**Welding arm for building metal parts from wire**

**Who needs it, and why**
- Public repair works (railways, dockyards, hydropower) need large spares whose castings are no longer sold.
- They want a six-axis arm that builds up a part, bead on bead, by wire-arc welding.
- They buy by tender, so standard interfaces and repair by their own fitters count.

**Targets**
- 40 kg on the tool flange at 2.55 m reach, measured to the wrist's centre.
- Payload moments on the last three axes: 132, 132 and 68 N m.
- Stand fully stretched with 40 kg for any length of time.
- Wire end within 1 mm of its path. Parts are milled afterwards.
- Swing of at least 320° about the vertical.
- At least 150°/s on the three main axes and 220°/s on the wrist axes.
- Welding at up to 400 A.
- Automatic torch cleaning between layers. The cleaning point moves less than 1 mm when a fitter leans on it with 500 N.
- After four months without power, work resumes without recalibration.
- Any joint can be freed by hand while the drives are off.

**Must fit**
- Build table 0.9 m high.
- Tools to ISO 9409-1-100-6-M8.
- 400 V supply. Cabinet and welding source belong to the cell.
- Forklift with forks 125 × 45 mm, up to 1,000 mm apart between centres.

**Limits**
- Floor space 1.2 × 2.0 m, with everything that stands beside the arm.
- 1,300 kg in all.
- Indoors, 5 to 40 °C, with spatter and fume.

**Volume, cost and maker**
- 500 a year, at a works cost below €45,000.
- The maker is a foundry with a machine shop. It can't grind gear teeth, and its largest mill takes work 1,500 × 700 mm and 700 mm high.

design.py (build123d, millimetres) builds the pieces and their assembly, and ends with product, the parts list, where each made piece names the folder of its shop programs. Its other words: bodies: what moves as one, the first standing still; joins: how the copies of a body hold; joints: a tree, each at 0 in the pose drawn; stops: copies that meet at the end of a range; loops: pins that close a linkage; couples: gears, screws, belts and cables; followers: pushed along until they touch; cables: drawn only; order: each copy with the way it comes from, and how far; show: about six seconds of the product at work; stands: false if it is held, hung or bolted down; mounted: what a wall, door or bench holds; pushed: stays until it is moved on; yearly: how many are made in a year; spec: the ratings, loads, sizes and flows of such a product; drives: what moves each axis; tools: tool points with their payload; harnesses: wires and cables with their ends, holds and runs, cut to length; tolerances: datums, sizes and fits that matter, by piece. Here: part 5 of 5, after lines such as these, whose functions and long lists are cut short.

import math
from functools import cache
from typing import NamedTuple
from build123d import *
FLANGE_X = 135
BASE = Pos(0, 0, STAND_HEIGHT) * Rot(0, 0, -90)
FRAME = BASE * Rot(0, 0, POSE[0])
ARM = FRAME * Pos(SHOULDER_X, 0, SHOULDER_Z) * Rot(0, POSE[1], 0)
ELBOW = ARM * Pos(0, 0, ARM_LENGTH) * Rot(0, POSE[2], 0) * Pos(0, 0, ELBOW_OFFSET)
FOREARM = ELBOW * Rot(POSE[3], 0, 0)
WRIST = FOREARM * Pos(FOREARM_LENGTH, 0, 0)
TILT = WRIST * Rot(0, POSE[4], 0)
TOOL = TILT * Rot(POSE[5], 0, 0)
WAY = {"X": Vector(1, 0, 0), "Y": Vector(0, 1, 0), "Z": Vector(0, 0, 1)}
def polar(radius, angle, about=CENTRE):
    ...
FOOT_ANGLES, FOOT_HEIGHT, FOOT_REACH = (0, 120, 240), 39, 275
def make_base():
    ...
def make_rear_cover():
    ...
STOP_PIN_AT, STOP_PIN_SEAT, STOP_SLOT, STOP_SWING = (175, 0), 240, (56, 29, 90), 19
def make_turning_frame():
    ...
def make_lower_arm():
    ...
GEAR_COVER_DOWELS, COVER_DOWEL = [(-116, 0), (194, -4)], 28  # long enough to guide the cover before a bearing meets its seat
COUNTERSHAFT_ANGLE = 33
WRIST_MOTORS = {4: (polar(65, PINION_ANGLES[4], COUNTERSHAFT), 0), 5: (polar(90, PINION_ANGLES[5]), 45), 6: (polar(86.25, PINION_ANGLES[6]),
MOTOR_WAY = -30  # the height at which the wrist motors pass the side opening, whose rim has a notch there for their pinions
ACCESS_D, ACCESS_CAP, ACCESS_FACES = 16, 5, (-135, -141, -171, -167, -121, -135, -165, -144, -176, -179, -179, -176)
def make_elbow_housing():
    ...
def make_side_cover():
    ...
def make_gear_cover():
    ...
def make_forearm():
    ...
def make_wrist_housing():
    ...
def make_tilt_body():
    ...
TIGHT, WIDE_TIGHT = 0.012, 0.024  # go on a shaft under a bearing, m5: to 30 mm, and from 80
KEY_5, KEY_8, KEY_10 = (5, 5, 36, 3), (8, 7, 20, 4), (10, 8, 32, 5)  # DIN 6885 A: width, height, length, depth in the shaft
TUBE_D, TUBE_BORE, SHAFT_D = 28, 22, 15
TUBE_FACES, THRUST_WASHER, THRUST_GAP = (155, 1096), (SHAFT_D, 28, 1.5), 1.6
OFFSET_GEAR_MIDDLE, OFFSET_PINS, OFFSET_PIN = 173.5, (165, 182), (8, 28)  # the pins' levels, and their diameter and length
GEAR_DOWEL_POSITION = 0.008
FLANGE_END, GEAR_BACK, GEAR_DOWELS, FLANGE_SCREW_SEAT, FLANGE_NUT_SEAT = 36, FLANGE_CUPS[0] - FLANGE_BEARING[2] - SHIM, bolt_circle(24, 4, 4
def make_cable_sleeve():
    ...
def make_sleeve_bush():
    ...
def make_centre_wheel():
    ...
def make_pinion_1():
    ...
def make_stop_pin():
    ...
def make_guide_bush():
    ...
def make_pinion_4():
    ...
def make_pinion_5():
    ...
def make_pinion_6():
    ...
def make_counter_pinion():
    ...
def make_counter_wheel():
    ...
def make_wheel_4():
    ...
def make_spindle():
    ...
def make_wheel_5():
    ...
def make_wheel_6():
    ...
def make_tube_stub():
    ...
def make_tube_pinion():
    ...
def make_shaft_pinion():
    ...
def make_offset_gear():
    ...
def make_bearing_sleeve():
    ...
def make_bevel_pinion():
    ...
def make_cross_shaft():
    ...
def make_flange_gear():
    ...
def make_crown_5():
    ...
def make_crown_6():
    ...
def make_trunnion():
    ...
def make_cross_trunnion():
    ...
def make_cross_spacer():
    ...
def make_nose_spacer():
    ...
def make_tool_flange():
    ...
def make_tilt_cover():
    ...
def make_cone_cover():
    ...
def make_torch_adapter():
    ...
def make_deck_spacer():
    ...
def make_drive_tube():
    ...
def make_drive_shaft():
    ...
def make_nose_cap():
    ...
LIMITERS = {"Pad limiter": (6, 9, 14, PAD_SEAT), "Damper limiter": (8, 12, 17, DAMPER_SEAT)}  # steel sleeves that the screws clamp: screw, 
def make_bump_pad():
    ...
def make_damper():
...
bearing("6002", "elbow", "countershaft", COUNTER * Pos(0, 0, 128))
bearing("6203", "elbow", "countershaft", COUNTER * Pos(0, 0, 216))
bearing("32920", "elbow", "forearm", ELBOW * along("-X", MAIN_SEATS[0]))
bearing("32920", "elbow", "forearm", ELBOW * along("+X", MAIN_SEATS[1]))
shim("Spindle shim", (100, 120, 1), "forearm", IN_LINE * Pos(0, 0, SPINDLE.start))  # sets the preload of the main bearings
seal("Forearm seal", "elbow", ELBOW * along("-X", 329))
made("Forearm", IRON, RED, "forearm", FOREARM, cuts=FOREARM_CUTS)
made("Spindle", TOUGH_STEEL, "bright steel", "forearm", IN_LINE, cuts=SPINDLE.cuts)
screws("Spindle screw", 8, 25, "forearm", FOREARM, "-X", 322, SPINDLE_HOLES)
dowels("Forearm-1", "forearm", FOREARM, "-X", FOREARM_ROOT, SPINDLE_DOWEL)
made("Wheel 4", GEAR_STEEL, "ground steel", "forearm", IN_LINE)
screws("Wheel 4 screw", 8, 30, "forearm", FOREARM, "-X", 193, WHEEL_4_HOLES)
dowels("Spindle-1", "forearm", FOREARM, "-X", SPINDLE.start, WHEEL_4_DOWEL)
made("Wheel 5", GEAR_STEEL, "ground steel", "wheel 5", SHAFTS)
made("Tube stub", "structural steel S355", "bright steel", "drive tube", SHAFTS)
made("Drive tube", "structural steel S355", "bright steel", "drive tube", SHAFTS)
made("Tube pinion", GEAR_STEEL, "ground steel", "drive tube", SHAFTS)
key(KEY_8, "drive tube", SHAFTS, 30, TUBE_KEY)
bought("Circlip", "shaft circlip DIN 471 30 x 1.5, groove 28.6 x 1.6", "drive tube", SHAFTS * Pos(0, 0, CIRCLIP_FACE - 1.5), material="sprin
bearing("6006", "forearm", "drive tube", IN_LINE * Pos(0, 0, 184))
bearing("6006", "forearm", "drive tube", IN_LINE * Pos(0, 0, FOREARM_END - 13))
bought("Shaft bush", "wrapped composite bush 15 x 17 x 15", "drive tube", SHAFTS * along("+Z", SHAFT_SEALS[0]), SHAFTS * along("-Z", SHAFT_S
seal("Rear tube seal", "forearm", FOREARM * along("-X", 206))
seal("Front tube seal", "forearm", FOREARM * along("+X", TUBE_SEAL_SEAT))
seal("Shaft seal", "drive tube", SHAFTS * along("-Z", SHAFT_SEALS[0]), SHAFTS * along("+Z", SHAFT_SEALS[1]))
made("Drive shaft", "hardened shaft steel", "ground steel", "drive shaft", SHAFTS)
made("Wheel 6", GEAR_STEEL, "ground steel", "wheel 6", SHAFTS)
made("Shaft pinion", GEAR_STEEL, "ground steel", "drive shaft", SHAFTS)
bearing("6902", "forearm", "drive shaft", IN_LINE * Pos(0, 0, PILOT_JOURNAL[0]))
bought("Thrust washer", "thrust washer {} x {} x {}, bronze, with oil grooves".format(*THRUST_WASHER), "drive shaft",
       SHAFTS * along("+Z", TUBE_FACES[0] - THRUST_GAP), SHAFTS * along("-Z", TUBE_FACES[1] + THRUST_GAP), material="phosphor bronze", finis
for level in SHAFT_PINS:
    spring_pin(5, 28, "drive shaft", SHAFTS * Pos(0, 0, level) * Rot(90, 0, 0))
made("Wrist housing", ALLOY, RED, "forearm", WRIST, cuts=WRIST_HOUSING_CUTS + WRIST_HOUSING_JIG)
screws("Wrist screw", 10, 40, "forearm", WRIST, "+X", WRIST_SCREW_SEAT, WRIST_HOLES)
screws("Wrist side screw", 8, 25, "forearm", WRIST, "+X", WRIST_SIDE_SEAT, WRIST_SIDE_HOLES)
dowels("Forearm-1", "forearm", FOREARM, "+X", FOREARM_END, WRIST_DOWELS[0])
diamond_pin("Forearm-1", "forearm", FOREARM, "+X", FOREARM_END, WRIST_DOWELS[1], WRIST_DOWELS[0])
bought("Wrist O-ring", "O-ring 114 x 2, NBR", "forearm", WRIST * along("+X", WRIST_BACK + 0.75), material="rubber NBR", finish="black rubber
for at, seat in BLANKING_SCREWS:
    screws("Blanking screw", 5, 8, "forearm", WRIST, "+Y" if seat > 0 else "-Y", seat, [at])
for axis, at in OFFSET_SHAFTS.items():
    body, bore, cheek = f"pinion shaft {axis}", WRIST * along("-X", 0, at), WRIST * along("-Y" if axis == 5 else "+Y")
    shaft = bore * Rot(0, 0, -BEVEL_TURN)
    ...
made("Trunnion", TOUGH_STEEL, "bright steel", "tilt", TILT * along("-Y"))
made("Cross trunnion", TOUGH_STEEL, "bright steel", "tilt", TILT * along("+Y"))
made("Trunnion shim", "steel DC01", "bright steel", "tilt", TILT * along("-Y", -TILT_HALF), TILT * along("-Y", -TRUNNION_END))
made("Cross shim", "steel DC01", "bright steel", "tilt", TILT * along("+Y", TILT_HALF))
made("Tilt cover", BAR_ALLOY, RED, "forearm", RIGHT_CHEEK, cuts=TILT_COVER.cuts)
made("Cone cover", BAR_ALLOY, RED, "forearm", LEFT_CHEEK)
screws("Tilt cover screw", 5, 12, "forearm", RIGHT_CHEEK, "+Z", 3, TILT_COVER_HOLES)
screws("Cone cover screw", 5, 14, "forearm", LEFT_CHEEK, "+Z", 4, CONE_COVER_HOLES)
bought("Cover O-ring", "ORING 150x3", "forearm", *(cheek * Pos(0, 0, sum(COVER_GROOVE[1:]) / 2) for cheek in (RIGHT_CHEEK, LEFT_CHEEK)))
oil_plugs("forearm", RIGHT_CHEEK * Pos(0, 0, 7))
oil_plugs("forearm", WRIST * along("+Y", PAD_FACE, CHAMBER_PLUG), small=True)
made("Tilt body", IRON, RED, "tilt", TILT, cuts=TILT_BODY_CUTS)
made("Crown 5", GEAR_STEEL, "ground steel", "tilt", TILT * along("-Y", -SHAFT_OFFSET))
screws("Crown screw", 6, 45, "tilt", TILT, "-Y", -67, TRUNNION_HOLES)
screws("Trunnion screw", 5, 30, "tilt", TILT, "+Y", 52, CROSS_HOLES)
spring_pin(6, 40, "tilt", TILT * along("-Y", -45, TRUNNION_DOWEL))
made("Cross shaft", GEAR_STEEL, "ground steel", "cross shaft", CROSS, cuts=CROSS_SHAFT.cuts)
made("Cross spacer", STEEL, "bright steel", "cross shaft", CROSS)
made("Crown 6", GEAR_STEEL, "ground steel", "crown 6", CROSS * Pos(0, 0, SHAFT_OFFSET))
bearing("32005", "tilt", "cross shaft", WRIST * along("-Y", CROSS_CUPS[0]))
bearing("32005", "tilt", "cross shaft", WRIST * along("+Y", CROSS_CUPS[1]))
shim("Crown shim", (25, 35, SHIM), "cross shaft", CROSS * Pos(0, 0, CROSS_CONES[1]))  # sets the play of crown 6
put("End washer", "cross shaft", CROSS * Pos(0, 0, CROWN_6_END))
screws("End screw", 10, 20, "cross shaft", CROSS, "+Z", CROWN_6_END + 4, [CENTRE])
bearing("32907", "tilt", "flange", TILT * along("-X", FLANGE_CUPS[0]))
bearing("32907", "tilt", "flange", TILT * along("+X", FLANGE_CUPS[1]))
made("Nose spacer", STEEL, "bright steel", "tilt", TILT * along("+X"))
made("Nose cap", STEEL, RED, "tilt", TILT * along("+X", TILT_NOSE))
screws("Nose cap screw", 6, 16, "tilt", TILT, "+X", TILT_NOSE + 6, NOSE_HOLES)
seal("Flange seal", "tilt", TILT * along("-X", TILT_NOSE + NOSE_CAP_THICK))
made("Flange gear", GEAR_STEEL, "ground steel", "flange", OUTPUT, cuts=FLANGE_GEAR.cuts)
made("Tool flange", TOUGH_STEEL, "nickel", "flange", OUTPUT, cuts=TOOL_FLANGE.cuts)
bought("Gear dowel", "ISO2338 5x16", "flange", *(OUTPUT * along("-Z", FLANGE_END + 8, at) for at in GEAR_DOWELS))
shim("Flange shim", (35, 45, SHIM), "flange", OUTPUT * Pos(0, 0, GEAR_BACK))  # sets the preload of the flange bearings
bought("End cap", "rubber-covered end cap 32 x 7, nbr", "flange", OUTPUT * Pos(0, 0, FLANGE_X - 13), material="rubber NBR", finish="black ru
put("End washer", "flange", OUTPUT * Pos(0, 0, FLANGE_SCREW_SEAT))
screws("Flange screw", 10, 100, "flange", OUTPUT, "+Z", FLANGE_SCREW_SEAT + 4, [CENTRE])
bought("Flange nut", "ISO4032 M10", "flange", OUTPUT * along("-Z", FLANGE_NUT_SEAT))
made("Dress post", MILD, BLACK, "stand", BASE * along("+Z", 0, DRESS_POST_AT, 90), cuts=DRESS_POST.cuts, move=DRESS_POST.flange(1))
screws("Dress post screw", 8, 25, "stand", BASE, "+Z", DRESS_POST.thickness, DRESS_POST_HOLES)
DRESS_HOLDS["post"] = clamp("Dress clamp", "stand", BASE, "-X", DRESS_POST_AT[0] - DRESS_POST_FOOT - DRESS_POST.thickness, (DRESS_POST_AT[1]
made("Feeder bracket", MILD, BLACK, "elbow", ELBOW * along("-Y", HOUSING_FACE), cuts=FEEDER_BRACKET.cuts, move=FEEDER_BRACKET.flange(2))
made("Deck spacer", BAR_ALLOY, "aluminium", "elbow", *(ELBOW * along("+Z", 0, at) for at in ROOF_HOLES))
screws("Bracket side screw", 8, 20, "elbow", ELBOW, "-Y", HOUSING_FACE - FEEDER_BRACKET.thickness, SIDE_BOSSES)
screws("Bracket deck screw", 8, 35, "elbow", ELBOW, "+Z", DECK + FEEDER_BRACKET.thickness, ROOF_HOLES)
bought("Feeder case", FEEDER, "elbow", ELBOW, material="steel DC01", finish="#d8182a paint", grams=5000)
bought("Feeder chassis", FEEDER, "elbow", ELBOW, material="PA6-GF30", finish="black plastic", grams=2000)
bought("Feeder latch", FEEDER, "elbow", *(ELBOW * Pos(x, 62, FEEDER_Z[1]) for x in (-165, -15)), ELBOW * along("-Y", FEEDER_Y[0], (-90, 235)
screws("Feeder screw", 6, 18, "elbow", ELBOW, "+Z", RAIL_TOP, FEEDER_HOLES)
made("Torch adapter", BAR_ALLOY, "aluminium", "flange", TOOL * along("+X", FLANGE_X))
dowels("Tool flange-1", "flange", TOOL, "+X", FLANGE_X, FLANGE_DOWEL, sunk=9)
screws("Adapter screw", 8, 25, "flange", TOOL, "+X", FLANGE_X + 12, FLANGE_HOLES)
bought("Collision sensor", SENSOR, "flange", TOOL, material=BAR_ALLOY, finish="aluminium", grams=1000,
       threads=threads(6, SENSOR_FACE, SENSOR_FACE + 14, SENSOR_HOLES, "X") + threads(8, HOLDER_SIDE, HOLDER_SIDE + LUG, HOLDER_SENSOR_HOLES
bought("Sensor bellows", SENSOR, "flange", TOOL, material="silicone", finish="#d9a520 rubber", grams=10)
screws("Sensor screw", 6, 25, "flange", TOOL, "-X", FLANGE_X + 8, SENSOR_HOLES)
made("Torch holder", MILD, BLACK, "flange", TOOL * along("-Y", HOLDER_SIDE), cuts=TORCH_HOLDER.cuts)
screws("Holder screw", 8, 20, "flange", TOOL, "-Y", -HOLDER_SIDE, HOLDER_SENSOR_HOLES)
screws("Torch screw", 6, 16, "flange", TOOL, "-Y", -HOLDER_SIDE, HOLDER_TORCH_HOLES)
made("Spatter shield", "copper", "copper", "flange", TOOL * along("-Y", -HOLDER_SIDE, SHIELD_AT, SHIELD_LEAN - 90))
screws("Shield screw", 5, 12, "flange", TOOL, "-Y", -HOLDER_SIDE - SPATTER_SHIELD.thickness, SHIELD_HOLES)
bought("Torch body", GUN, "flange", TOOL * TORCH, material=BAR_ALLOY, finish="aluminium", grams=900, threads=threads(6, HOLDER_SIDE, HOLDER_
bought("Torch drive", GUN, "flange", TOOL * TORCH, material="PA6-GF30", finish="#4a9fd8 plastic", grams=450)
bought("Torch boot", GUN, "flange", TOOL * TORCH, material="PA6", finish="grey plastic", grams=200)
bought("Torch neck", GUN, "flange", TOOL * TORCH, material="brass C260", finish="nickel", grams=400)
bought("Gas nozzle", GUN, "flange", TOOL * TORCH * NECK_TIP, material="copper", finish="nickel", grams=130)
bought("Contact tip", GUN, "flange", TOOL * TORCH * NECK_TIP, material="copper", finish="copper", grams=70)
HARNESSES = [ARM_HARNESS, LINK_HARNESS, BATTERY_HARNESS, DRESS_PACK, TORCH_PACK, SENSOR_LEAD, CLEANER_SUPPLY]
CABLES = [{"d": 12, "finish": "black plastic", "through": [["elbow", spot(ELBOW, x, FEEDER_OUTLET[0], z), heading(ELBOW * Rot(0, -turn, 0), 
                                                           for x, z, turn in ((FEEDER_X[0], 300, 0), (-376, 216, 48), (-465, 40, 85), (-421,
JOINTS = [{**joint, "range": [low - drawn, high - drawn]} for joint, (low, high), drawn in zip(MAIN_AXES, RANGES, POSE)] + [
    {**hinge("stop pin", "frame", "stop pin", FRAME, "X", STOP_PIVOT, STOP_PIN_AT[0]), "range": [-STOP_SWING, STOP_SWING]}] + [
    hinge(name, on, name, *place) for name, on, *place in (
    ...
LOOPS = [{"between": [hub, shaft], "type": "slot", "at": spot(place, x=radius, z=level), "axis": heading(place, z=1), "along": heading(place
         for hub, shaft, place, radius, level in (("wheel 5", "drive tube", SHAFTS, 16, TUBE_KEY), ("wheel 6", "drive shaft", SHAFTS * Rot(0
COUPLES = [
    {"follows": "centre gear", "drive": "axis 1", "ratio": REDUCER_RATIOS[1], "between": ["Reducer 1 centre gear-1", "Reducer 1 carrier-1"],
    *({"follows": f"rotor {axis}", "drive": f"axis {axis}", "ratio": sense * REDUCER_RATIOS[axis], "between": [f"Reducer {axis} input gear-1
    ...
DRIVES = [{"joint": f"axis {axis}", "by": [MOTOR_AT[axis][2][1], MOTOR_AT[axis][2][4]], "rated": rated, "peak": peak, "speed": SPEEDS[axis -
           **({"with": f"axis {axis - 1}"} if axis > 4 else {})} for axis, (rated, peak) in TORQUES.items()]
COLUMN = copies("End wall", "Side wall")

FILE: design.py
BEARING_SEATS = {  # the housing and the shaft that grip each bearing; None where the outer ring is a push fit, H7
    "61816": [(None, "Reducer 1 centre gear-1")], "71816": [("Wrist housing-1", "Trunnion-1"), ("Wrist housing-1", "Cross trunnion-1")],
    "6002": [(None, "Counter pinion-1")], "6203": [(None, "Counter pinion-1")], "32920": [("Gear cover-1", "Spindle-1")] * 2,
    "6006": [("Wheel 4-1", "Tube stub-1"), (None, "Tube pinion-1")], "32907": [(None, "Tool flange-1")] * 2, "32005": [("Cross trunnion-1", "Cross shaft-1")] * 2,
    "32004": [(None, "Bevel pinion-1")] * 2 + [(None, "Bevel pinion-2")] * 2, "6902": [(None, "Shaft pinion-1")]}
JOINS = [
    # Fillet welds, MAG; the drive tube's two butt welds are TIG and dressed flush; it is then straightened, and ground between centres, its pinion's teeth last.
    *([a, b, "weld"] for a, b in [
        *((piece, "Floor plate-1") for piece in copies("Foot plate", "Fork tube")), *((side, plate) for side in COLUMN for plate in ("Foot plate-1", "Column flange-1")),
        *((end, side) for end in COLUMN[:2] for side in COLUMN[2:]), *((gusset, on) for k, gusset in enumerate(copies("Gusset")) for on in (COLUMN[k // 2], "Foot plate-1")),
        ("Outrigger-1", "Side wall-1"), ("Post-1", "Outrigger-1"), ("Cleaner stand-1", "Outrigger-1"), ("Cleaner plate-1", "Cleaner stand-1"),
        ("Tube stub-1", "Drive tube-1"), ("Tube pinion-1", "Drive tube-1")]),
    *([f"Bearing {number} {part}-{k + 1}", seat, "press"] for number, seats in BEARING_SEATS.items() for k, pair in enumerate(seats) for part, seat in zip(("outer", "inner"), pair) if seat),
    *([a, b, "press"] for a, b in [
        ("Sleeve seal-1", "Turning frame-1"), ("Forearm seal-1", "Gear cover-1"), ("Tilt seal-1", "Wrist housing-1"), ("Tilt seal-2", "Wrist housing-1"), ("Flange seal-1", "Nose cap-1"), ("End cap-1", "Tool flange-1"),
        ("Rear tube seal-1", "Wheel 4-1"), ("Front tube seal-1", "Forearm-1"), ("Shaft seal-1", "Tube stub-1"), ("Shaft seal-2", "Tube pinion-1"),
        *((cap, "Elbow housing-1") for cap in copies("Access cap")), *((bush, "Cable sleeve-1") for bush in copies("Sleeve bush")), ("Tube stub-1", "Drive tube-1"), ("Tube pinion-1", "Drive tube-1"),
        *zip(copies("Pinion 4", "Pinion 5", "Pinion 6"), copies("Small motor rotor")), *zip(copies("Pad limiter", "Damper limiter"), copies("Bump pad", "Damper")),
        # O-rings are stretched into their grooves
        *((f"Reducer {axis} O-ring-1", f"Reducer {axis} case-1") for axis in REDUCERS), ("Cover O-ring-1", "Tilt cover-1"), ("Cover O-ring-2", "Cone cover-1"), ("Sleeve O-ring-1", "Cable sleeve-1"),
        *((dowel, seat) for seat, pins in DOWELLED.items() for dowel in pins), *((dowel, "Elbow housing-1") for dowel in copies("Cover dowel", "Cover diamond pin")), *((dowel, "Tool flange-1") for dowel in copies("Gear dowel")),
        # Wrapped bushes and spring pins are sold oversize, and drawn as they sit
        ("Shaft bush-1", "Tube stub-1"), ("Shaft bush-2", "Tube pinion-1"), ("Spring pin 6-1", "Trunnion-1"),
        *zip(copies("Spring pin 4"), copies("Pinion 4", "Pinion 5", "Pinion 6")), *zip(copies("Spring pin 4"), copies("Small motor rotor")),
        ("Spring pin 5-2", "Shaft pinion-1"), *((pin, "Drive shaft-1") for pin in copies("Spring pin 5")),
        *zip(copies("Spring pin 8"), copies("Offset gear")), *zip(copies("Spring pin 8"), copies("Bevel pinion"))]),
    *([boot, "Connector plate-1", "snap"] for boot in copies("Button boot")), *([bush, "Cable sleeve-1", "snap"] for bush in copies("Sleeve bush")),
    ["Resin bed-1", "Column flange-1", "glue"],
]


# ---------------------------------------------------------------- order of assembly
def steps(link, way, travel, *names):
    """One step for each name or list of names, all coming from the same side."""
    return [{"put": copies(*([name] if isinstance(name, str) else name)), "from": heading(link, *WAY[way[1]] * int(way[0] + "1")), "travel": travel} for name in names]


def straight_in(travel, *names):
    """Each copy comes along its own axis; like ones that come the same way share a step."""
    batches = {}
    for copy in copies(*names):
        name, k = copy.rsplit("-", 1)
        batches.setdefault((name, *heading(PLACES[name][int(k) - 1], z=1)), []).append(copy)
    return [{"put": batch, "from": way, "travel": travel} for (_, *way), batch in batches.items()]


def plugged(body):
    return straight_in(16, *on_body(body, "Plug ring", "Oil plug", "Small plug ring", "Small plug"))


def by_way_of(link, names, *moves):
    return {"put": names, "path": [[round(v * math.hypot(*move), 4) for v in heading(link, *move)] for move in moves]}


def group(name, first, *rest):
    return {"group": name, "steps": [{"put": copies(*([first] if isinstance(first, str) else first))}, *(step for some in rest for step in some)]}


def rings(number, k=1):
    return [f"Bearing {number} outer-{k}", f"Bearing {number} inner-{k}"]


def clamped(name, k):
    return f"{name}-{k}", CLAMPED[f"{name}-{k}"]


def into_housing(axis):
    """A wrist motor comes in through the side opening, and then forward into its pilot, while its axis is turned until the teeth enter."""
    y, z = WRIST_MOTORS[axis][0]
    back = 63 if axis == 4 else 48
    return by_way_of(ELBOW, [f"@motor {axis}"], (-back, 0, 0), (0, 16 * (axis != 4), MOTOR_WAY - z), (back - 73, 0, 0), (0, 290 - y, 0))


# The arm is built on a stand that leaves the underside of its base open.
ARM_ORDER = [
    group("reducer 1", ["Reducer 1 case", "Reducer 1 carrier", "Reducer 1 centre gear"], steps(FRAME, "+Z", 120, "Reducer 1 O-ring", "Centre wheel", "Centre wheel screw", rings("61816"))),
    group("swivel", "Turning frame", straight_in(40, *DOWELLED["Turning frame-1"]),
          steps(FRAME, "-Z", 150, "Sleeve seal", "@reducer 1", "Reducer 1 screw", "Stop pin", "Harness clip", "Clip screw"), steps(FRAME, "+X", 110, "Pivot screw")),
    group("sleeve", "Cable sleeve", straight_in(20, "Sleeve bush"), steps(BASE, "+Z", 160, "Sleeve O-ring")),
    *steps(BASE, "+Z", 180, *DOWELLED["Base-1"], "@sleeve", "@swivel", "Bump pad-1", "Pad limiter-1", "Pad screw-1"), *steps(BASE, "-Z", 190, "Carrier screw"), *steps(BASE, "-X", 120, "Base earth washer", "Base earth screw"),
    group("motor 1", MOTOR_AT[1][2], steps(PLACES["Key 8"][0], "+X", 20, "Key 8-1"), steps(FRAME, "-Z", 50, "Middle motor O-ring-1", "Pinion 1", "End washer-1", "End screw-1")),
    *steps(FRAME, "+Z", 260, "@motor 1", "Motor 1 screw"),

    group("reducer 2", ["Reducer 2 case", "Reducer 2 carrier"], steps(FRAME, "+Y", 45, "Reducer 2 O-ring")),
    *steps(FRAME, "-Y", 145, "@reducer 2", "Reducer 2 screw"),
    group("motor 2", MOTOR_AT[2][2], steps(PLACES["Key 10"][0], "+X", 20, "Key 10"), steps(FRAME, "-Y", 110, "Large motor O-ring", "Reducer 2 input gear", "Input gear 2 screw")),
    *steps(FRAME, "+Y", 280, "@motor 2", "Motor 2 screw"), *plugged("frame"),
    group("lower arm", "Lower arm", steps(ARM, "+Y", 60, DOWELLED["Lower arm-1"], "Damper", "Damper limiter", "Damper screw"), steps(ARM, "+X", 40, "Bump pad-2", "Pad limiter-2", "Pad screw-2")),
    *steps(ARM, "-Y", 140, "@lower arm", "Shoulder screw"),

    group("reducer 3", ["Reducer 3 case", "Reducer 3 carrier"], steps(ELBOW, "+Y", 30, "Reducer 3 O-ring")),
    group("elbow", "Elbow housing", steps(ELBOW, "+X", 70, "Cover dowel", "Cover diamond pin"), steps(ELBOW, "-Y", 100, *DOWELLED["Elbow housing-1"], "@reducer 3", "Reducer 3 screw")),
    *steps(ARM, "+Y", 80, "@elbow"), *steps(ARM, "-Y", 120, "Elbow screw"),

    group("spindle", "Forearm", straight_in(20, *DOWELLED["Forearm-1"]), steps(FOREARM, "-X", 140, "Spindle", "Spindle screw", *DOWELLED["Spindle-1"], "Bearing 32920 inner-2")),
    # Wheel 4 lies between the countershaft's wheel and its front bearing, so the two are meshed on the bench and go in together.
    group("countershaft", "Counter pinion", steps(COUNTER, "+X", 20, "Key 5"), steps(ELBOW, "+X", 20, rings("6203")), steps(ELBOW, "-X", 70, "Counter wheel", rings("6002")),
          [by_way_of(ELBOW, copies("Wheel 4"), (0, *polar(-60, COUNTERSHAFT_ANGLE)))]),
    # Seals go over key seats, grooves and pin holes on a fitting sleeve.
    group("drive tube", "Drive tube", steps(FOREARM, "-X", 40, "Tube stub"), steps(FOREARM, "+X", 40, "Tube pinion", "Shaft bush-2", "Shaft seal-2"),
          steps(FOREARM, "-X", 930, "Shaft bush-1", "Shaft seal-1", rings("6006", 2), "Front tube seal")),
    group("drive shaft", "Drive shaft", steps(FOREARM, "+X", 40, "Thrust washer-2", "Shaft pinion", rings("6902")), steps(SHAFTS, "+Y", 35, "Spring pin 5-2")),
    group("forearm", "Gear cover", steps(ELBOW, "-X", 70, "Bearing 32920 outer-1"), steps(ELBOW, "+X", 140, "Bearing 32920 outer-2", "Forearm seal", "@spindle"),
          steps(ELBOW, "-X", 70, "Bearing 32920 inner-1", "Spindle shim", "@countershaft", "Wheel 4 screw"), steps(ELBOW, "+X", 930, "@drive tube"),
          steps(ELBOW, "-X", 80, "Rear tube seal", rings("6006")), steps(SHAFTS, "+X", 12, "Key 8-3"), steps(ELBOW, "-X", 60, "Wheel 5", "Circlip"), steps(ELBOW, "+X", 980, "@drive shaft"),
          steps(ELBOW, "-X", 40, "Thrust washer-1", "Wheel 6"), steps(SHAFTS, "+Y", 35, "Spring pin 5-1")),
    *steps(ELBOW, "+X", 80, "@forearm", "Gear cover screw"),

    *(group(f"pinion shaft {k + 4}", f"Bevel pinion-{k}",
            steps(WRIST, "-X", 120, f"Pinion shim-{2 * k - 1}", *rings("32004", 2 * k - 1), f"Bearing sleeve-{k}", *rings("32004", 2 * k)[::-1], f"Pinion shim-{2 * k}", f"Bearing retainer-{k}", f"Offset gear-{k}"),
            steps(PLACES["Spring pin 8"][k - 1], "+Z", 35, f"Spring pin 8-{k}")) for k in (1, 2)),
    group("nose cap", "Nose cap", steps(TILT, "+X", 20, "Flange seal")),
    group("tool flange", "Tool flange", straight_in(20, "Gear dowel", *DOWELLED["Tool flange-1"]),
          steps(TILT, "-X", 80, "@nose cap", *rings("32907", 2)[::-1], "Nose spacer", *rings("32907"))),
    group("tilt body", "Tilt body", [by_way_of(TILT, copies("Flange gear"), (-25.7, 0, 0), (0, 70, 0))],
          steps(TILT, "+X", 120, "Flange shim", "@tool flange", "Nose cap screw"),
          [by_way_of(TILT, copies("Flange nut"), (-19, 0, 0), (0, 70, 0))], steps(TILT, "+X", 130, "End washer-3", "Flange screw", "End cap")),
    # Each tilt bearing is pressed onto its trunnion on the bench, and into the housing with a sleeve on its outer ring.
    group("trunnion", "Trunnion", steps(WRIST, "+Y", 35, rings("71816"))),
    group("cross trunnion", "Cross trunnion", straight_in(30, "Bearing 32005 outer"), steps(WRIST, "-Y", 35, rings("71816", 2))),
    group("cross shaft", "Cross shaft", steps(WRIST, "+Y", 70, "Bearing 32005 inner-1", "Cross spacer", "@cross trunnion", "Bearing 32005 inner-2")),
    group("tilt cover", "Tilt cover", steps(WRIST, "+Y", 20, "Cover O-ring-1")),
    group("cone cover", "Cone cover", steps(WRIST, "-Y", 30, "Cover O-ring-2")),
    group("wrist", "Wrist housing", steps(WRIST, "-X", 140, "@pinion shaft 5", "@pinion shaft 6", "Retainer screw", "Wrist O-ring"), steps(WRIST, "-Y", 70, "Tilt seal-1"),
          steps(WRIST, "+Y", 70, "Tilt seal-2"), steps(WRIST, "+X", 160, "@tilt body"),
          steps(WRIST, "-Y", 80, "Trunnion shim-1", "@trunnion", "Trunnion shim-2", "Crown 5", "Spring pin 6", "Crown screw", "@tilt cover", "Tilt cover screw"),
          steps(WRIST, "+Y", 80, "Cross shim", "@cross shaft", "Trunnion screw", "Crown shim", "Crown 6", "End washer-2", "End screw-2", "@cone cover", "Cone cover screw"),
          straight_in(16, "Blanking screw"), plugged("forearm")),
    *steps(WRIST, "+X", 60, "@wrist"),
    *(by_way_of(WRIST, copies("Wrist screw")[k:k + 2], (42, 0, 0), (0, 0, side * 80)) for k, side in ((0, 1), (2, -1))),
    *(by_way_of(WRIST, copies("Wrist side screw")[k:k + 2], (26, 0, 0), (0, side * 50, 0)) for k, side in ((0, 1), (2, -1))),

    *(group(f"motor {axis}", MOTOR_AT[axis][2], steps(ELBOW, "+X", 30, f"Small motor O-ring-{axis - 3}", f"Pinion {axis}"), steps(PLACES["Spring pin 4"][axis - 4], "+Z", 25, f"Spring pin 4-{axis - 3}")) for axis in WRIST_MOTORS),
    *(step for axis in (5, 4, 6) for step in (into_housing(axis), *straight_in(330, *copies("Wrist motor screw")[4 * axis - 16:4 * axis - 12]))),
    group("motor 3", MOTOR_AT[3][2], steps(PLACES["Key 8"][1], "+X", 20, "Key 8-2"), steps(ELBOW, "-Y", 90, "Middle motor O-ring-2", "Reducer 3 input gear", "Input gear 3 screw")),
    *steps(ELBOW, "+Y", 360, "@motor 3", "Motor 3 screw"), *straight_in(25, "Access cap"), *plugged("elbow"),

    group("entry", "Entry plate", steps(ELBOW, "+X", 20, "Blanking plug")),
    *steps(ELBOW, "+X", 60, "Entry gasket", "@entry", "Entry plate screw"),
    # The harness has been drawn in from the rear, motor plugs first, and its glands and clamps are closed on it.
    *steps(BASE, "-X", 120, *clamped("Gland", 1), "Rear gasket", "Rear cover", "Rear cover screw"), *steps(ELBOW, "+X", 30, *clamped("Gland", 2)), *steps(BASE, "-Z", 100, "Bottom plate", "Bottom plate screw"),
    *steps(FRAME, "+Y", 70, *clamped("Trunk clamp", 1)), *steps(FRAME, "-Y", 70, "Dress plate", *clamped("Harness clamp", 1)),
    *steps(ARM, "-Y", 60, *clamped("Harness clamp", 2), *clamped("Harness clamp", 3)),
    group("guide", "Harness bracket", steps(ELBOW, "-X", 50, *clamped("Harness clamp", 4))),
    *steps(ELBOW, "+X", 60, "@guide", "Harness bracket screw"),
    group("panel", "Connector plate", steps(BASE, "-X", 40, "Power socket", "Power socket screw", "Signal socket", "Signal socket screw", "Button boot"),
          steps(BASE, "+X", 30, "Earth washer", "Earth screw", "Standoff", ["Measuring board", "Brake board"], "Board screw", "Battery shelf", "Shelf screw"),
          steps(PACK, "+Z", 30, "Battery", "Battery strap", "Strap screw")),
    *steps(BASE, "-X", 140, "Panel gasket", "@panel", "Panel screw"),
    *steps(ELBOW, "+Y", 60, "Side gasket", "Side cover", "Side cover screw"),
]
ORDER = [
    {"put": copies("Anchor")},
    group("pedestal", "Floor plate", steps(BASE, "+Z", 60, "Foot plate", "End wall"), steps(BASE, "+Z", 850, "Side wall"), steps(BASE, "+Z", 450, "Gusset", "Column flange", "Fork tube"),
          steps(BASE, "+Y", 60, "Outrigger"), steps(BASE, "+Z", 60, "Post", "Cleaner stand", "Cleaner plate")),
    *steps(BASE, "+Z", 100, "@pedestal", "Anchor washer", "Anchor nut"), {"put": copies("Resin bed"), "in_place": "poured"},
    *steps(BASE, "+Z", 100, "Top plate", "Top plate screw", "Guide bush", ["Cleaner body", "Cleaner bottle", "Cleaner cutter", "Cleaner bin"], "Cleaner screw"),
    group("arm", "Base", ARM_ORDER),
    *steps(BASE, "+Z", 30, "@arm"),
    *(by_way_of(BASE, copies(name)[2 * k:2 * k + 2], (0, 0, 70), (*polar(200, angle), 0)) for name in ("Foot washer", "Foot screw") for k, angle in enumerate(FOOT_ANGLES)),

    *steps(BASE, "+Z", 60, "Dress post", "Dress post screw"), *steps(BASE, "-X", 70, *clamped("Dress clamp", 5)),
    *steps(FRAME, "-Y", 70, *clamped("Dress clamp", 1)), *steps(ELBOW, "+X", 60, *clamped("Dress clamp", 4)),
    *steps(ELBOW, "+Z", 200, "Deck spacer", "Feeder bracket", "Bracket deck screw"), *steps(ELBOW, "-Y", 30, "Bracket side screw"),
    *steps(ELBOW, "+Z", 240, ["Feeder case", "Feeder chassis", "Feeder latch"], "Feeder screw"),
    *(group(f"bridge {k}", f"Dress bridge-{k}", steps(ARM, "-Y", 70, *clamped("Dress clamp", k + 1)), steps(ARM, "+Y", 50, copies("Bridge nut")[2 * k - 2:2 * k])) for k in (1, 2)),
    *steps(ARM, "-Y", 70, "@bridge 1", "@bridge 2", "Bridge screw"),
    group("torch mount", "Torch adapter", steps(TOOL, "+X", 20, ["Collision sensor", "Sensor bellows"]), steps(TOOL, "-X", 40, "Sensor screw")),
    *steps(TOOL, "+X", 40, "@torch mount", "Adapter screw"),
    group("torch", ["Torch body", "Torch drive", "Torch boot", "Torch neck", "Gas nozzle", "Contact tip"], steps(TOOL, "-Y", 60, "Torch holder", "Torch screw", "Spatter shield", "Shield screw")),
    *steps(TOOL, "-Y", 60, "@torch", "Holder screw"),
]

RING = [(-0.2, 37.9, -4.9, 11.5, -26.1, 31.9), (5.7, 37.5, -3.9, 11, -26.8, 32.3), (9.7, 35.1, 3.5, 7.1, -31.6, 34.5), (8.6, 32.6, 13.2, 0.1, -38.9, 36),
        (1.5, 31.8, 19.5, -5, -44.3, 35.3), (-6, 31.9, 18.4, -4.1, -43.3, 35.5), (-8.1, 33.2, 10.6, 2.2, -36.8, 35.9), (-5.4, 35.9, 1, 8.6, -29.9, 33.8)]
OVER_CLEANER, AT_CLEANER = (93, -36, 14, -29, 95, 171), (101.8, -40.3, 25.3, -30.6, 87.1, 171)


def move(angles, seconds, **more):
    return {"move": {f"axis {k + 1}": angle for k, angle in enumerate(angles)}, "seconds": seconds, **more}


SHOW = [move(RING[0], 1.2), *(move(angles, 0.4, steady=True) for angles in RING[1:] + RING[:1]), move(OVER_CLEANER, 1.5), move(AT_CLEANER, 0.8)]


def placed(name, piece):
    return [place * piece for place in PLACES[name]]


if __name__ == "__main__":
    assembly = Compound(children=[
        *placed("Anchor", make_anchor()),  # Anchor
        *placed("Anchor washer", make_ring(21, 37, 3)),  # Anchor washer
        *placed("Anchor nut", make_nut(20, 30, 18)),  # Anchor nut
        *placed("Floor plate", make_floor_plate()),  # Floor plate
        *placed("Foot plate", make_foot_plate()),  # Foot plate
        *placed("End wall", make_end_wall()),  # End wall
        *placed("Side wall", make_side_wall()),  # Side wall
        *placed("Gusset", make_gusset()),  # Gusset
        *placed("Column flange", make_column_flange()),  # Column flange
        *placed("Resin bed", make_resin_bed()),  # Resin bed
        *placed("Top plate", make_top_plate()),  # Top plate
        *placed("Top plate screw", make_screw(*SCREWS["Top plate screw"])),  # Top plate screw
        *placed("Fork tube", make_fork_tube()),  # Fork tube
        *placed("Outrigger", make_outrigger()),  # Outrigger
        *placed("Post", make_post()),  # Post
        *placed("Cleaner stand", make_cleaner_stand()),  # Cleaner stand
        *placed("Cleaner plate", make_cleaner_plate()),  # Cleaner plate
        *placed("Cleaner body", make_cleaner_body()),  # Cleaner body
        *placed("Cleaner bottle", make_cleaner_bottle()),  # Cleaner bottle
        *placed("Cleaner cutter", make_cleaner_cutter()),  # Cleaner cutter
        *placed("Cleaner bin", make_cleaner_bin()),  # Cleaner bin
        *placed("Cleaner screw", make_screw(*SCREWS["Cleaner screw"])),  # Cleaner screw
        *placed("Base", make_base()),  # Base
        *placed("Guide bush", make_guide_bush()),  # Guide bush
        *placed("Foot washer", make_ring(*FOOT_WASHER)),  # Foot washer
        *placed("Foot screw", make_screw(*SCREWS["Foot screw"])),  # Foot screw
        *placed("Cable sleeve", make_cable_sleeve()),  # Cable sleeve
        *placed("Sleeve bush", make_sleeve_bush()),  # Sleeve bush
        *placed("Sleeve O-ring", make_o_ring(62, 1.5)),  # Sleeve O-ring
        *placed("Carrier screw", make_screw(*SCREWS["Carrier screw"])),  # Carrier screw
        *placed("Bottom plate", make_bottom_plate()),  # Bottom plate
        *placed("Bottom plate screw", make_screw(*SCREWS["Bottom plate screw"])),  # Bottom plate screw
        *placed("Battery shelf", make_battery_shelf()),  # Battery shelf
        *placed("Shelf screw", make_screw(*SCREWS["Shelf screw"])),  # Shelf screw
        *placed("Battery", make_battery()),  # Battery

        *placed("Battery strap", make_battery_strap()),  # Battery strap
        *placed("Strap screw", make_screw(*SCREWS["Strap screw"])),  # Strap screw
        *placed("Bump pad", make_bump_pad()),  # Bump pad
        *placed("Pad limiter", make_limiter(*LIMITERS["Pad limiter"])),  # Pad limiter
        *placed("Pad screw", make_screw(*SCREWS["Pad screw"])),  # Pad screw
        *placed("Rear gasket", make_rear_gasket()),  # Rear gasket
        *placed("Rear cover", make_rear_cover()),  # Rear cover
        *placed("Rear cover screw", make_screw(*SCREWS["Rear cover screw"])),  # Rear cover screw
        *placed("Panel gasket", make_panel_gasket()),  # Panel gasket
        *placed("Connector plate", make_connector_plate()),  # Connector plate
        *placed("Panel screw", make_screw(*SCREWS["Panel screw"])),  # Panel screw
        *placed("Power socket", make_power_socket()),  # Power socket
        *placed("Power socket screw", make_screw(*SCREWS["Power socket screw"])),  # Power socket screw
        *placed("Signal socket", make_signal_socket()),  # Signal socket
        *placed("Signal socket screw", make_screw(*SCREWS["Signal socket screw"])),  # Signal socket screw
        *placed("Earth screw", make_screw(*SCREWS["Earth screw"])),  # Earth screw
        *placed("Earth washer", make_ring(4.3, 9, 0.8)),  # Earth washer
        *placed("Base earth screw", make_screw(*SCREWS["Base earth screw"])),  # Base earth screw
        *placed("Base earth washer", make_ring(6.4, 12, 1.6)),  # Base earth washer
        *placed("Button boot", make_button_boot()),  # Button boot
        *placed("Standoff", make_standoff()),  # Standoff
        *placed("Measuring board", make_measuring_board()),  # Measuring board
        *placed("Brake board", make_brake_board()),  # Brake board
        *placed("Board screw", make_screw(*SCREWS["Board screw"])),  # Board screw
        *placed("Trunk clamp", make_clamp(*CLAMPS["Trunk clamp"])),  # Trunk clamp
        *placed("Trunk clamp screw", make_screw(*SCREWS["Trunk clamp screw"])),  # Trunk clamp screw
        *placed("Turning frame", make_turning_frame()),  # Turning frame
        *placed("Reducer 1 carrier", make_reducer_1_carrier()),  # Reducer 1 carrier
        *placed("Reducer 1 case", make_reducer_1_case()),  # Reducer 1 case
        *placed("Reducer 1 centre gear", make_reducer_1_centre_gear()),  # Reducer 1 centre gear
        *placed("Reducer 1 O-ring", make_o_ring(204, 3)),  # Reducer 1 O-ring
        *placed("Reducer 1 screw", make_screw(*SCREWS["Reducer 1 screw"])),  # Reducer 1 screw
        *placed("Centre wheel", make_centre_wheel()),  # Centre wheel
        *placed("Centre wheel screw", make_screw(*SCREWS["Centre wheel screw"])),  # Centre wheel screw
        *placed("Bearing 61816 outer", make_ball_outer(*BALL_BEARINGS["61816"])),  # Bearing 61816 outer
        *placed("Bearing 61816 inner", make_ball_inner(*BALL_BEARINGS["61816"])),  # Bearing 61816 inner
        *placed("Bearing 71816 outer", make_ball_outer(*BALL_BEARINGS["71816"])),  # Bearing 71816 outer
        *placed("Bearing 71816 inner", make_ball_inner(*BALL_BEARINGS["71816"])),  # Bearing 71816 inner
        *placed("Sleeve seal", make_shaft_seal(*SEALS["Sleeve seal"])),  # Sleeve seal
        *placed("Middle motor case", make_motor_case(MIDDLE_MOTOR)),  # Middle motor case
        *placed("Middle motor stator", make_stator(MIDDLE_MOTOR)),  # Middle motor stator
        *placed("Middle motor brake", make_brake(MIDDLE_MOTOR)),  # Middle motor brake
        *placed("Middle motor resolver", make_resolver(MIDDLE_MOTOR)),  # Middle motor resolver
        *placed("Middle motor rotor", make_rotor(MIDDLE_MOTOR)),  # Middle motor rotor
        *placed("Middle motor O-ring", make_o_ring(112, 2)),  # Middle motor O-ring
        *placed("Pinion 1", make_pinion_1()),  # Pinion 1
        *placed("Key 8", make_key(*KEY_8)),  # Key 8
        *placed("End washer", make_ring(10.5, 28, 4)),  # End washer
        *placed("End screw", make_screw(*SCREWS["End screw"])),  # End screw
        *placed("Motor 1 screw", make_screw(*SCREWS["Motor 1 screw"])),  # Motor 1 screw
        *placed("Stop pin", make_stop_pin()),  # Stop pin
        *placed("Pivot screw", make_pivot_screw()),  # Pivot screw
        *placed("Plug ring", make_ring(*RINGS["Plug ring"])),  # Plug ring
        *placed("Oil plug", make_plug(*PLUGS["Oil plug"])),  # Oil plug
        *placed("Small plug ring", make_ring(*RINGS["Small plug ring"])),  # Small plug ring
        *placed("Small plug", make_plug(*PLUGS["Small plug"])),  # Small plug
        *placed("Dress plate", make_dress_plate()),  # Dress plate
        *placed("Harness clip", make_harness_clip()),  # Harness clip
        *placed("Clip screw", make_screw(*SCREWS["Clip screw"])),  # Clip screw
        *placed("Harness clamp", make_clamp(*CLAMPS["Harness clamp"])),  # Harness clamp
        *placed("Dress plate screw", make_screw(*SCREWS["Dress plate screw"])),  # Dress plate screw
        *placed("Dress clamp", make_clamp(*CLAMPS["Dress clamp"])),  # Dress clamp
        *placed("Dress clamp screw", make_screw(*SCREWS["Dress clamp screw"])),  # Dress clamp screw
        *placed("Reducer 2 case", make_reducer_2_case()),  # Reducer 2 case
        *placed("Reducer 2 carrier", make_reducer_2_carrier()),  # Reducer 2 carrier
        *placed("Reducer 2 O-ring", make_o_ring(270, 3)),  # Reducer 2 O-ring
        *placed("Reducer 2 screw", make_screw(*SCREWS["Reducer 2 screw"])),  # Reducer 2 screw
        *placed("Large motor case", make_motor_case(LARGE_MOTOR)),  # Large motor case
        *placed("Large motor stator", make_stator(LARGE_MOTOR)),  # Large motor stator
        *placed("Large motor brake", make_brake(LARGE_MOTOR)),  # Large motor brake
        *placed("Large motor resolver", make_resolver(LARGE_MOTOR)),  # Large motor resolver
        *placed("Large motor rotor", make_rotor(LARGE_MOTOR)),  # Large motor rotor
        *placed("Large motor O-ring", make_o_ring(116, 2)),  # Large motor O-ring
        *placed("Reducer 2 input gear", make_input_gear(*INPUT_GEARS[2])),  # Reducer 2 input gear
        *placed("Key 10", make_key(*KEY_10)),  # Key 10
        *placed("Input gear 2 screw", make_screw(*SCREWS["Input gear 2 screw"])),  # Input gear 2 screw
        *placed("Motor 2 screw", make_screw(*SCREWS["Motor 2 screw"])),  # Motor 2 screw
        *placed("Lower arm", make_lower_arm()),  # Lower arm
        *placed("Shoulder screw", make_screw(*SCREWS["Shoulder screw"])),  # Shoulder screw
        *placed("Elbow screw", make_screw(*SCREWS["Elbow screw"])),  # Elbow screw
        *placed("Damper", make_damper()),  # Damper
        *placed("Damper limiter", make_limiter(*LIMITERS["Damper limiter"])),  # Damper limiter
        *placed("Damper screw", make_screw(*SCREWS["Damper screw"])),  # Damper screw
        *placed("Harness clamp screw", make_screw(*SCREWS["Harness clamp screw"])),  # Harness clamp screw
        *placed("Dress bridge", make_dress_bridge()),  # Dress bridge
        *placed("Dress post", make_dress_post()),  # Dress post
        *placed("Dress post screw", make_screw(*SCREWS["Dress post screw"])),  # Dress post screw
        *placed("Bridge screw", make_screw(*SCREWS["Bridge screw"])),  # Bridge screw
        *placed("Bridge nut", make_nut(6, 10, 5.2)),  # Bridge nut
        *placed("Elbow housing", make_elbow_housing()),  # Elbow housing
        *placed("Reducer 3 case", make_reducer_3_case()),  # Reducer 3 case
        *placed("Reducer 3 carrier", make_reducer_3_carrier()),  # Reducer 3 carrier
        *placed("Reducer 3 O-ring", make_o_ring(180, 3)),  # Reducer 3 O-ring
        *placed("Reducer 3 screw", make_screw(*SCREWS["Reducer 3 screw"])),  # Reducer 3 screw
        *placed("Reducer 3 input gear", make_input_gear(*INPUT_GEARS[3])),  # Reducer 3 input gear
        *placed("Input gear 3 screw", make_screw(*SCREWS["Input gear 3 screw"])),  # Input gear 3 screw
        *placed("Motor 3 screw", make_screw(*SCREWS["Motor 3 screw"])),  # Motor 3 screw
        *placed("Side gasket", make_side_gasket()),  # Side gasket
        *placed("Side cover", make_side_cover()),  # Side cover
        *placed("Side cover screw", make_screw(*SCREWS["Side cover screw"])),  # Side cover screw
        *placed("Gear cover", make_gear_cover()),  # Gear cover
        *placed("Gear cover screw", make_screw(*SCREWS["Gear cover screw"])),  # Gear cover screw
        *placed("Dowel", make_dowel(8 + TIGHT, 18)),  # Dowel
        *placed("Cover dowel", make_dowel(8 + TIGHT, COVER_DOWEL)),  # Cover dowel
        *placed("Diamond pin", make_diamond_pin(8, 18)),  # Diamond pin
        *placed("Cover diamond pin", make_diamond_pin(8, COVER_DOWEL)),  # Cover diamond pin
        *placed("Access cap", make_end_cap(ACCESS_D, ACCESS_CAP)),  # Access cap
        *placed("Entry gasket", make_entry_gasket()),  # Entry gasket
        *placed("Entry plate", make_entry_plate()),  # Entry plate
        *placed("Blanking plug", make_plug(*PLUGS["Blanking plug"])),  # Blanking plug
        *placed("Entry plate screw", make_screw(*SCREWS["Entry plate screw"])),  # Entry plate screw
        *placed("Gland", make_gland()),  # Gland
        *placed("Gland screw", make_screw(*SCREWS["Gland screw"])),  # Gland screw
        *placed("Harness bracket", make_harness_bracket()),  # Harness bracket
        *placed("Harness bracket screw", make_screw(*SCREWS["Harness bracket screw"])),  # Harness bracket screw
        *placed("Small motor case", make_motor_case(SMALL_MOTOR)),  # Small motor case
        *placed("Small motor stator", make_stator(SMALL_MOTOR)),  # Small motor stator
        *placed("Small motor brake", make_brake(SMALL_MOTOR)),  # Small motor brake
        *placed("Small motor resolver", make_resolver(SMALL_MOTOR)),  # Small motor resolver
        *placed("Small motor rotor", make_rotor(SMALL_MOTOR)),  # Small motor rotor
        *placed("Small motor O-ring", make_o_ring(72, 2)),  # Small motor O-ring
        *placed("Pinion 4", make_pinion_4()),  # Pinion 4
        *placed("Spring pin 4", make_spring_pin(4, 24)),  # Spring pin 4
        *placed("Pinion 5", make_pinion_5()),  # Pinion 5
        *placed("Pinion 6", make_pinion_6()),  # Pinion 6
        *placed("Wrist motor screw", make_screw(*SCREWS["Wrist motor screw"])),  # Wrist motor screw
        *placed("Counter pinion", make_counter_pinion()),  # Counter pinion
        *placed("Counter wheel", make_counter_wheel()),  # Counter wheel
        *placed("Key 5", make_key(*KEY_5)),  # Key 5
        *placed("Bearing 6002 outer", make_ball_outer(*BALL_BEARINGS["6002"])),  # Bearing 6002 outer
        *placed("Bearing 6002 inner", make_ball_inner(*BALL_BEARINGS["6002"])),  # Bearing 6002 inner
        *placed("Bearing 6203 outer", make_ball_outer(*BALL_BEARINGS["6203"])),  # Bearing 6203 outer
        *placed("Bearing 6203 inner", make_ball_inner(*BALL_BEARINGS["6203"])),  # Bearing 6203 inner
        *placed("Bearing 32920 outer", make_taper_cup(*TAPER_BEARINGS["32920"])),  # Bearing 32920 outer
        *placed("Bearing 32920 inner", make_taper_cone(*TAPER_BEARINGS["32920"])),  # Bearing 32920 inner
        *placed("Spindle shim", make_ring(*RINGS["Spindle shim"])),  # Spindle shim
        *placed("Forearm seal", make_shaft_seal(*SEALS["Forearm seal"])),  # Forearm seal
        *placed("Forearm", make_forearm()),  # Forearm
        *placed("Spindle", make_spindle()),  # Spindle
        *placed("Spindle screw", make_screw(*SCREWS["Spindle screw"])),  # Spindle screw
        *placed("Wheel 4", make_wheel_4()),  # Wheel 4
        *placed("Wheel 4 screw", make_screw(*SCREWS["Wheel 4 screw"])),  # Wheel 4 screw
        *placed("Wheel 5", make_wheel_5()),  # Wheel 5
        *placed("Tube stub", make_tube_stub()),  # Tube stub
        *placed("Drive tube", make_drive_tube()),  # Drive tube
        *placed("Tube pinion", make_tube_pinion()),  # Tube pinion
        *placed("Circlip", make_circlip()),  # Circlip
        *placed("Bearing 6006 outer", make_ball_outer(*BALL_BEARINGS["6006"])),  # Bearing 6006 outer
        *placed("Bearing 6006 inner", make_ball_inner(*BALL_BEARINGS["6006"])),  # Bearing 6006 inner
        *placed("Shaft bush", make_ring(SHAFT_D + 0.05, 17.04, 15)),  # Shaft bush
        *placed("Rear tube seal", make_shaft_seal(*SEALS["Rear tube seal"])),  # Rear tube seal
        *placed("Front tube seal", make_shaft_seal(*SEALS["Front tube seal"])),  # Front tube seal
        *placed("Shaft seal", make_shaft_seal(*SEALS["Shaft seal"])),  # Shaft seal
        *placed("Drive shaft", make_drive_shaft()),  # Drive shaft
        *placed("Wheel 6", make_wheel_6()),  # Wheel 6
        *placed("Shaft pinion", make_shaft_pinion()),  # Shaft pinion
        *placed("Thrust washer", make_ring(SHAFT_D + 0.1, *THRUST_WASHER[1:])),  # Thrust washer
        *placed("Bearing 6902 outer", make_ball_outer(*BALL_BEARINGS["6902"])),  # Bearing 6902 outer
        *placed("Bearing 6902 inner", make_ball_inner(*BALL_BEARINGS["6902"])),  # Bearing 6902 inner
        *placed("Spring pin 5", make_spring_pin(5, 28)),  # Spring pin 5
        *placed("Spring pin 8", make_spring_pin(*OFFSET_PIN)),  # Spring pin 8
        *placed("Wrist housing", make_wrist_housing()),  # Wrist housing
        *placed("Wrist screw", make_screw(*SCREWS["Wrist screw"])),  # Wrist screw
        *placed("Wrist side screw", make_screw(*SCREWS["Wrist side screw"])),  # Wrist side screw
        *placed("Blanking screw", make_screw(*SCREWS["Blanking screw"])),  # Blanking screw
        *placed("Wrist O-ring", make_wrist_o_ring()),  # Wrist O-ring
        *placed("Bevel pinion", make_bevel_pinion()),  # Bevel pinion
        *placed("Offset gear", make_offset_gear()),  # Offset gear
        *placed("Bearing sleeve", make_bearing_sleeve()),  # Bearing sleeve
        *placed("Pinion shim", make_ring(*RINGS["Pinion shim"])),  # Pinion shim
        *placed("Bearing retainer", make_bearing_retainer()),  # Bearing retainer
        *placed("Retainer screw", make_screw(*SCREWS["Retainer screw"])),  # Retainer screw
        *placed("Tilt seal", make_shaft_seal(*SEALS["Tilt seal"])),  # Tilt seal
        *placed("Trunnion", make_trunnion()),  # Trunnion
        *placed("Trunnion shim", make_trunnion_shim()),  # Trunnion shim
        *placed("Cross trunnion", make_cross_trunnion()),  # Cross trunnion
        *placed("Cross shim", make_cross_shim()),  # Cross shim
        *placed("Tilt cover", make_tilt_cover()),  # Tilt cover
        *placed("Cone cover", make_cone_cover()),  # Cone cover
        *placed("Tilt cover screw", make_screw(*SCREWS["Tilt cover screw"])),  # Tilt cover screw
        *placed("Cone cover screw", make_screw(*SCREWS["Cone cover screw"])),  # Cone cover screw
        *placed("Cover O-ring", make_o_ring(150, 3)),  # Cover O-ring
        *placed("Tilt body", make_tilt_body()),  # Tilt body
        *placed("Crown 5", make_crown_5()),  # Crown 5
        *placed("Crown screw", make_screw(*SCREWS["Crown screw"])),  # Crown screw
        *placed("Trunnion screw", make_screw(*SCREWS["Trunnion screw"])),  # Trunnion screw
        *placed("Spring pin 6", make_spring_pin(6, 40)),  # Spring pin 6
        *placed("Cross shaft", make_cross_shaft()),  # Cross shaft
        *placed("Cross spacer", make_cross_spacer()),  # Cross spacer
        *placed("Crown 6", make_crown_6()),  # Crown 6
        *placed("Bearing 32005 outer", make_taper_cup(*TAPER_BEARINGS["32005"])),  # Bearing 32005 outer
        *placed("Bearing 32005 inner", make_taper_cone(*TAPER_BEARINGS["32005"])),  # Bearing 32005 inner
        *placed("Bearing 32004 outer", make_taper_cup(*TAPER_BEARINGS["32004"])),  # Bearing 32004 outer
        *placed("Bearing 32004 inner", make_taper_cone(*TAPER_BEARINGS["32004"])),  # Bearing 32004 inner
        *placed("Crown shim", make_ring(*RINGS["Crown shim"])),  # Crown shim
        *placed("Bearing 32907 outer", make_taper_cup(*TAPER_BEARINGS["32907"])),  # Bearing 32907 outer
        *placed("Bearing 32907 inner", make_taper_cone(*TAPER_BEARINGS["32907"])),  # Bearing 32907 inner
        *placed("Nose spacer", make_nose_spacer()),  # Nose spacer
        *placed("Nose cap", make_nose_cap()),  # Nose cap
        *placed("Nose cap screw", make_screw(*SCREWS["Nose cap screw"])),  # Nose cap screw
        *placed("Flange seal", make_shaft_seal(*SEALS["Flange seal"])),  # Flange seal
        *placed("Flange gear", make_flange_gear()),  # Flange gear
        *placed("Gear dowel", make_dowel(5 + TIGHT, 16)),  # Gear dowel
        *placed("Flange screw", make_screw(*SCREWS["Flange screw"])),  # Flange screw
        *placed("Flange nut", make_nut(10, 16, 8.4)),  # Flange nut
        *placed("Tool flange", make_tool_flange()),  # Tool flange
        *placed("Flange shim", make_ring(*RINGS["Flange shim"])),  # Flange shim
        *placed("End cap", make_end_cap(32, 7)),  # End cap
        *placed("Feeder bracket", make_feeder_bracket()),  # Feeder bracket
        *placed("Deck spacer", make_deck_spacer()),  # Deck spacer
        *placed("Bracket side screw", make_screw(*SCREWS["Bracket side screw"])),  # Bracket side screw
        *placed("Bracket deck screw", make_screw(*SCREWS["Bracket deck screw"])),  # Bracket deck screw
        *placed("Feeder case", make_feeder_case()),  # Feeder case
        *placed("Feeder chassis", make_feeder_chassis()),  # Feeder chassis
        *placed("Feeder latch", make_feeder_latch()),  # Feeder latch
        *placed("Feeder screw", make_screw(*SCREWS["Feeder screw"])),  # Feeder screw
        *placed("Torch adapter", make_torch_adapter()),  # Torch adapter
        *placed("Adapter screw", make_screw(*SCREWS["Adapter screw"])),  # Adapter screw
        *placed("Collision sensor", make_collision_sensor()),  # Collision sensor
        *placed("Sensor bellows", make_sensor_bellows()),  # Sensor bellows
        *placed("Sensor screw", make_screw(*SCREWS["Sensor screw"])),  # Sensor screw
        *placed("Torch holder", make_torch_holder()),  # Torch holder
        *placed("Holder screw", make_screw(*SCREWS["Holder screw"])),  # Holder screw
        *placed("Torch screw", make_screw(*SCREWS["Torch screw"])),  # Torch screw
        *placed("Spatter shield", make_spatter_shield()),  # Spatter shield
        *placed("Shield screw", make_screw(*SCREWS["Shield screw"])),  # Shield screw
        *placed("Torch body", make_torch_body()),  # Torch body
        *placed("Torch drive", make_torch_drive()),  # Torch drive
        *placed("Torch boot", make_torch_boot()),  # Torch boot
        *placed("Torch neck", make_torch_neck()),  # Torch neck
        *placed("Gas nozzle", make_gas_nozzle()),  # Gas nozzle
        *placed("Contact tip", make_contact_tip()),  # Contact tip
    ])

product = {
    "name": "Six-axis wire-arc additive manufacturing arm, 40 kg at 2.55 m",
    "yearly": 500,
    "pieces": PIECES,
    "bodies": BODIES,
    "joins": JOINS,
    "joints": JOINTS,
    "couples": COUPLES,
    "loops": LOOPS,
    "stops": [{"joint": "stop pin", "at": side * STOP_SWING, "between": ["Stop pin-1", "Turning frame-1"]} for side in (1, -1)],
    "followers": [{"joint": "stop pin", "between": ["Stop pin-1", "Base-1"], "pushed": True}],  # its weight swings it back
    "drives": DRIVES,
    "tools": [{"on": "Tool flange-1", "at": spot(TOOL, FLANGE_X), "payload_kg": 40}],
    "harnesses": HARNESSES,
    # Rails, all from the controller cabinet, which holds the six inverters, the fuses, the brake output, the contactors and the stop circuit that opens them:
    #   U, V, W 1 to 6   400 V; 8, 23, 8 and 3 x 3.5 A, three times that at peak (motor 2: 48 A)   power socket 1-18, harness Arm, to each motor
    #   PE               the socket's leading earth contact, 4 mm2 to the base; by its bridge, 19-24 to the motors and 25 to the connector plate; the bare foot faces bond the pedestal
    #   RELEASE          24 V, 3.7 A   power socket 26, brake board diodes, harness Arm, to the six brakes; they close without it
    #   BUTTONS          24 V, 1 A     power socket 27, to the six transistors that the brake board's buttons switch; both return on 28 and 29
    #   +24V             24 V, 0.2 A   signal socket 1, harness Serial link, to the measuring board, which excites and reads the six resolvers
    #   BAT              3.6 V, 2 mA, in pulses of 0.18 A   battery with its own fuse, harness Battery lead, stepped up to 4 V: the measuring board goes on counting turns for 150 days
    # From the welding source: 500 A in a water-cooled cable, gas, water, 40 V for the feed motors and 24 V for the collision sensor, through Dress pack and Torch package.
    # The wire goes from the feeder to the torch in the liner of the Torch package.
    "cables": CABLES,
    "tolerances": {name: {"features": [{"at": [*at, FLANGE_END + depth], "position": GEAR_DOWEL_POSITION} for at in GEAR_DOWELS]} for name, depth in (("Tool flange", 4), ("Flange gear", -4))},
    "order": ORDER,
    "show": SHOW,
    "stands": False,
    "mounted": copies("Anchor"),
    "spec": {"grams": 1080000, "volts": 400, "mates": [["Tool flange-1", "PCD 100"]],
             "loads": [{"on": "Tool flange-1", "newtons": 392, "way": [0, 0, -1], "at": spot(TOOL, FLANGE_X)},
                       *({"joint": f"axis {axis}", "newton_metres": torque} for axis, torque in ((4, 132), (5, 132), (6, 68)))]},
}
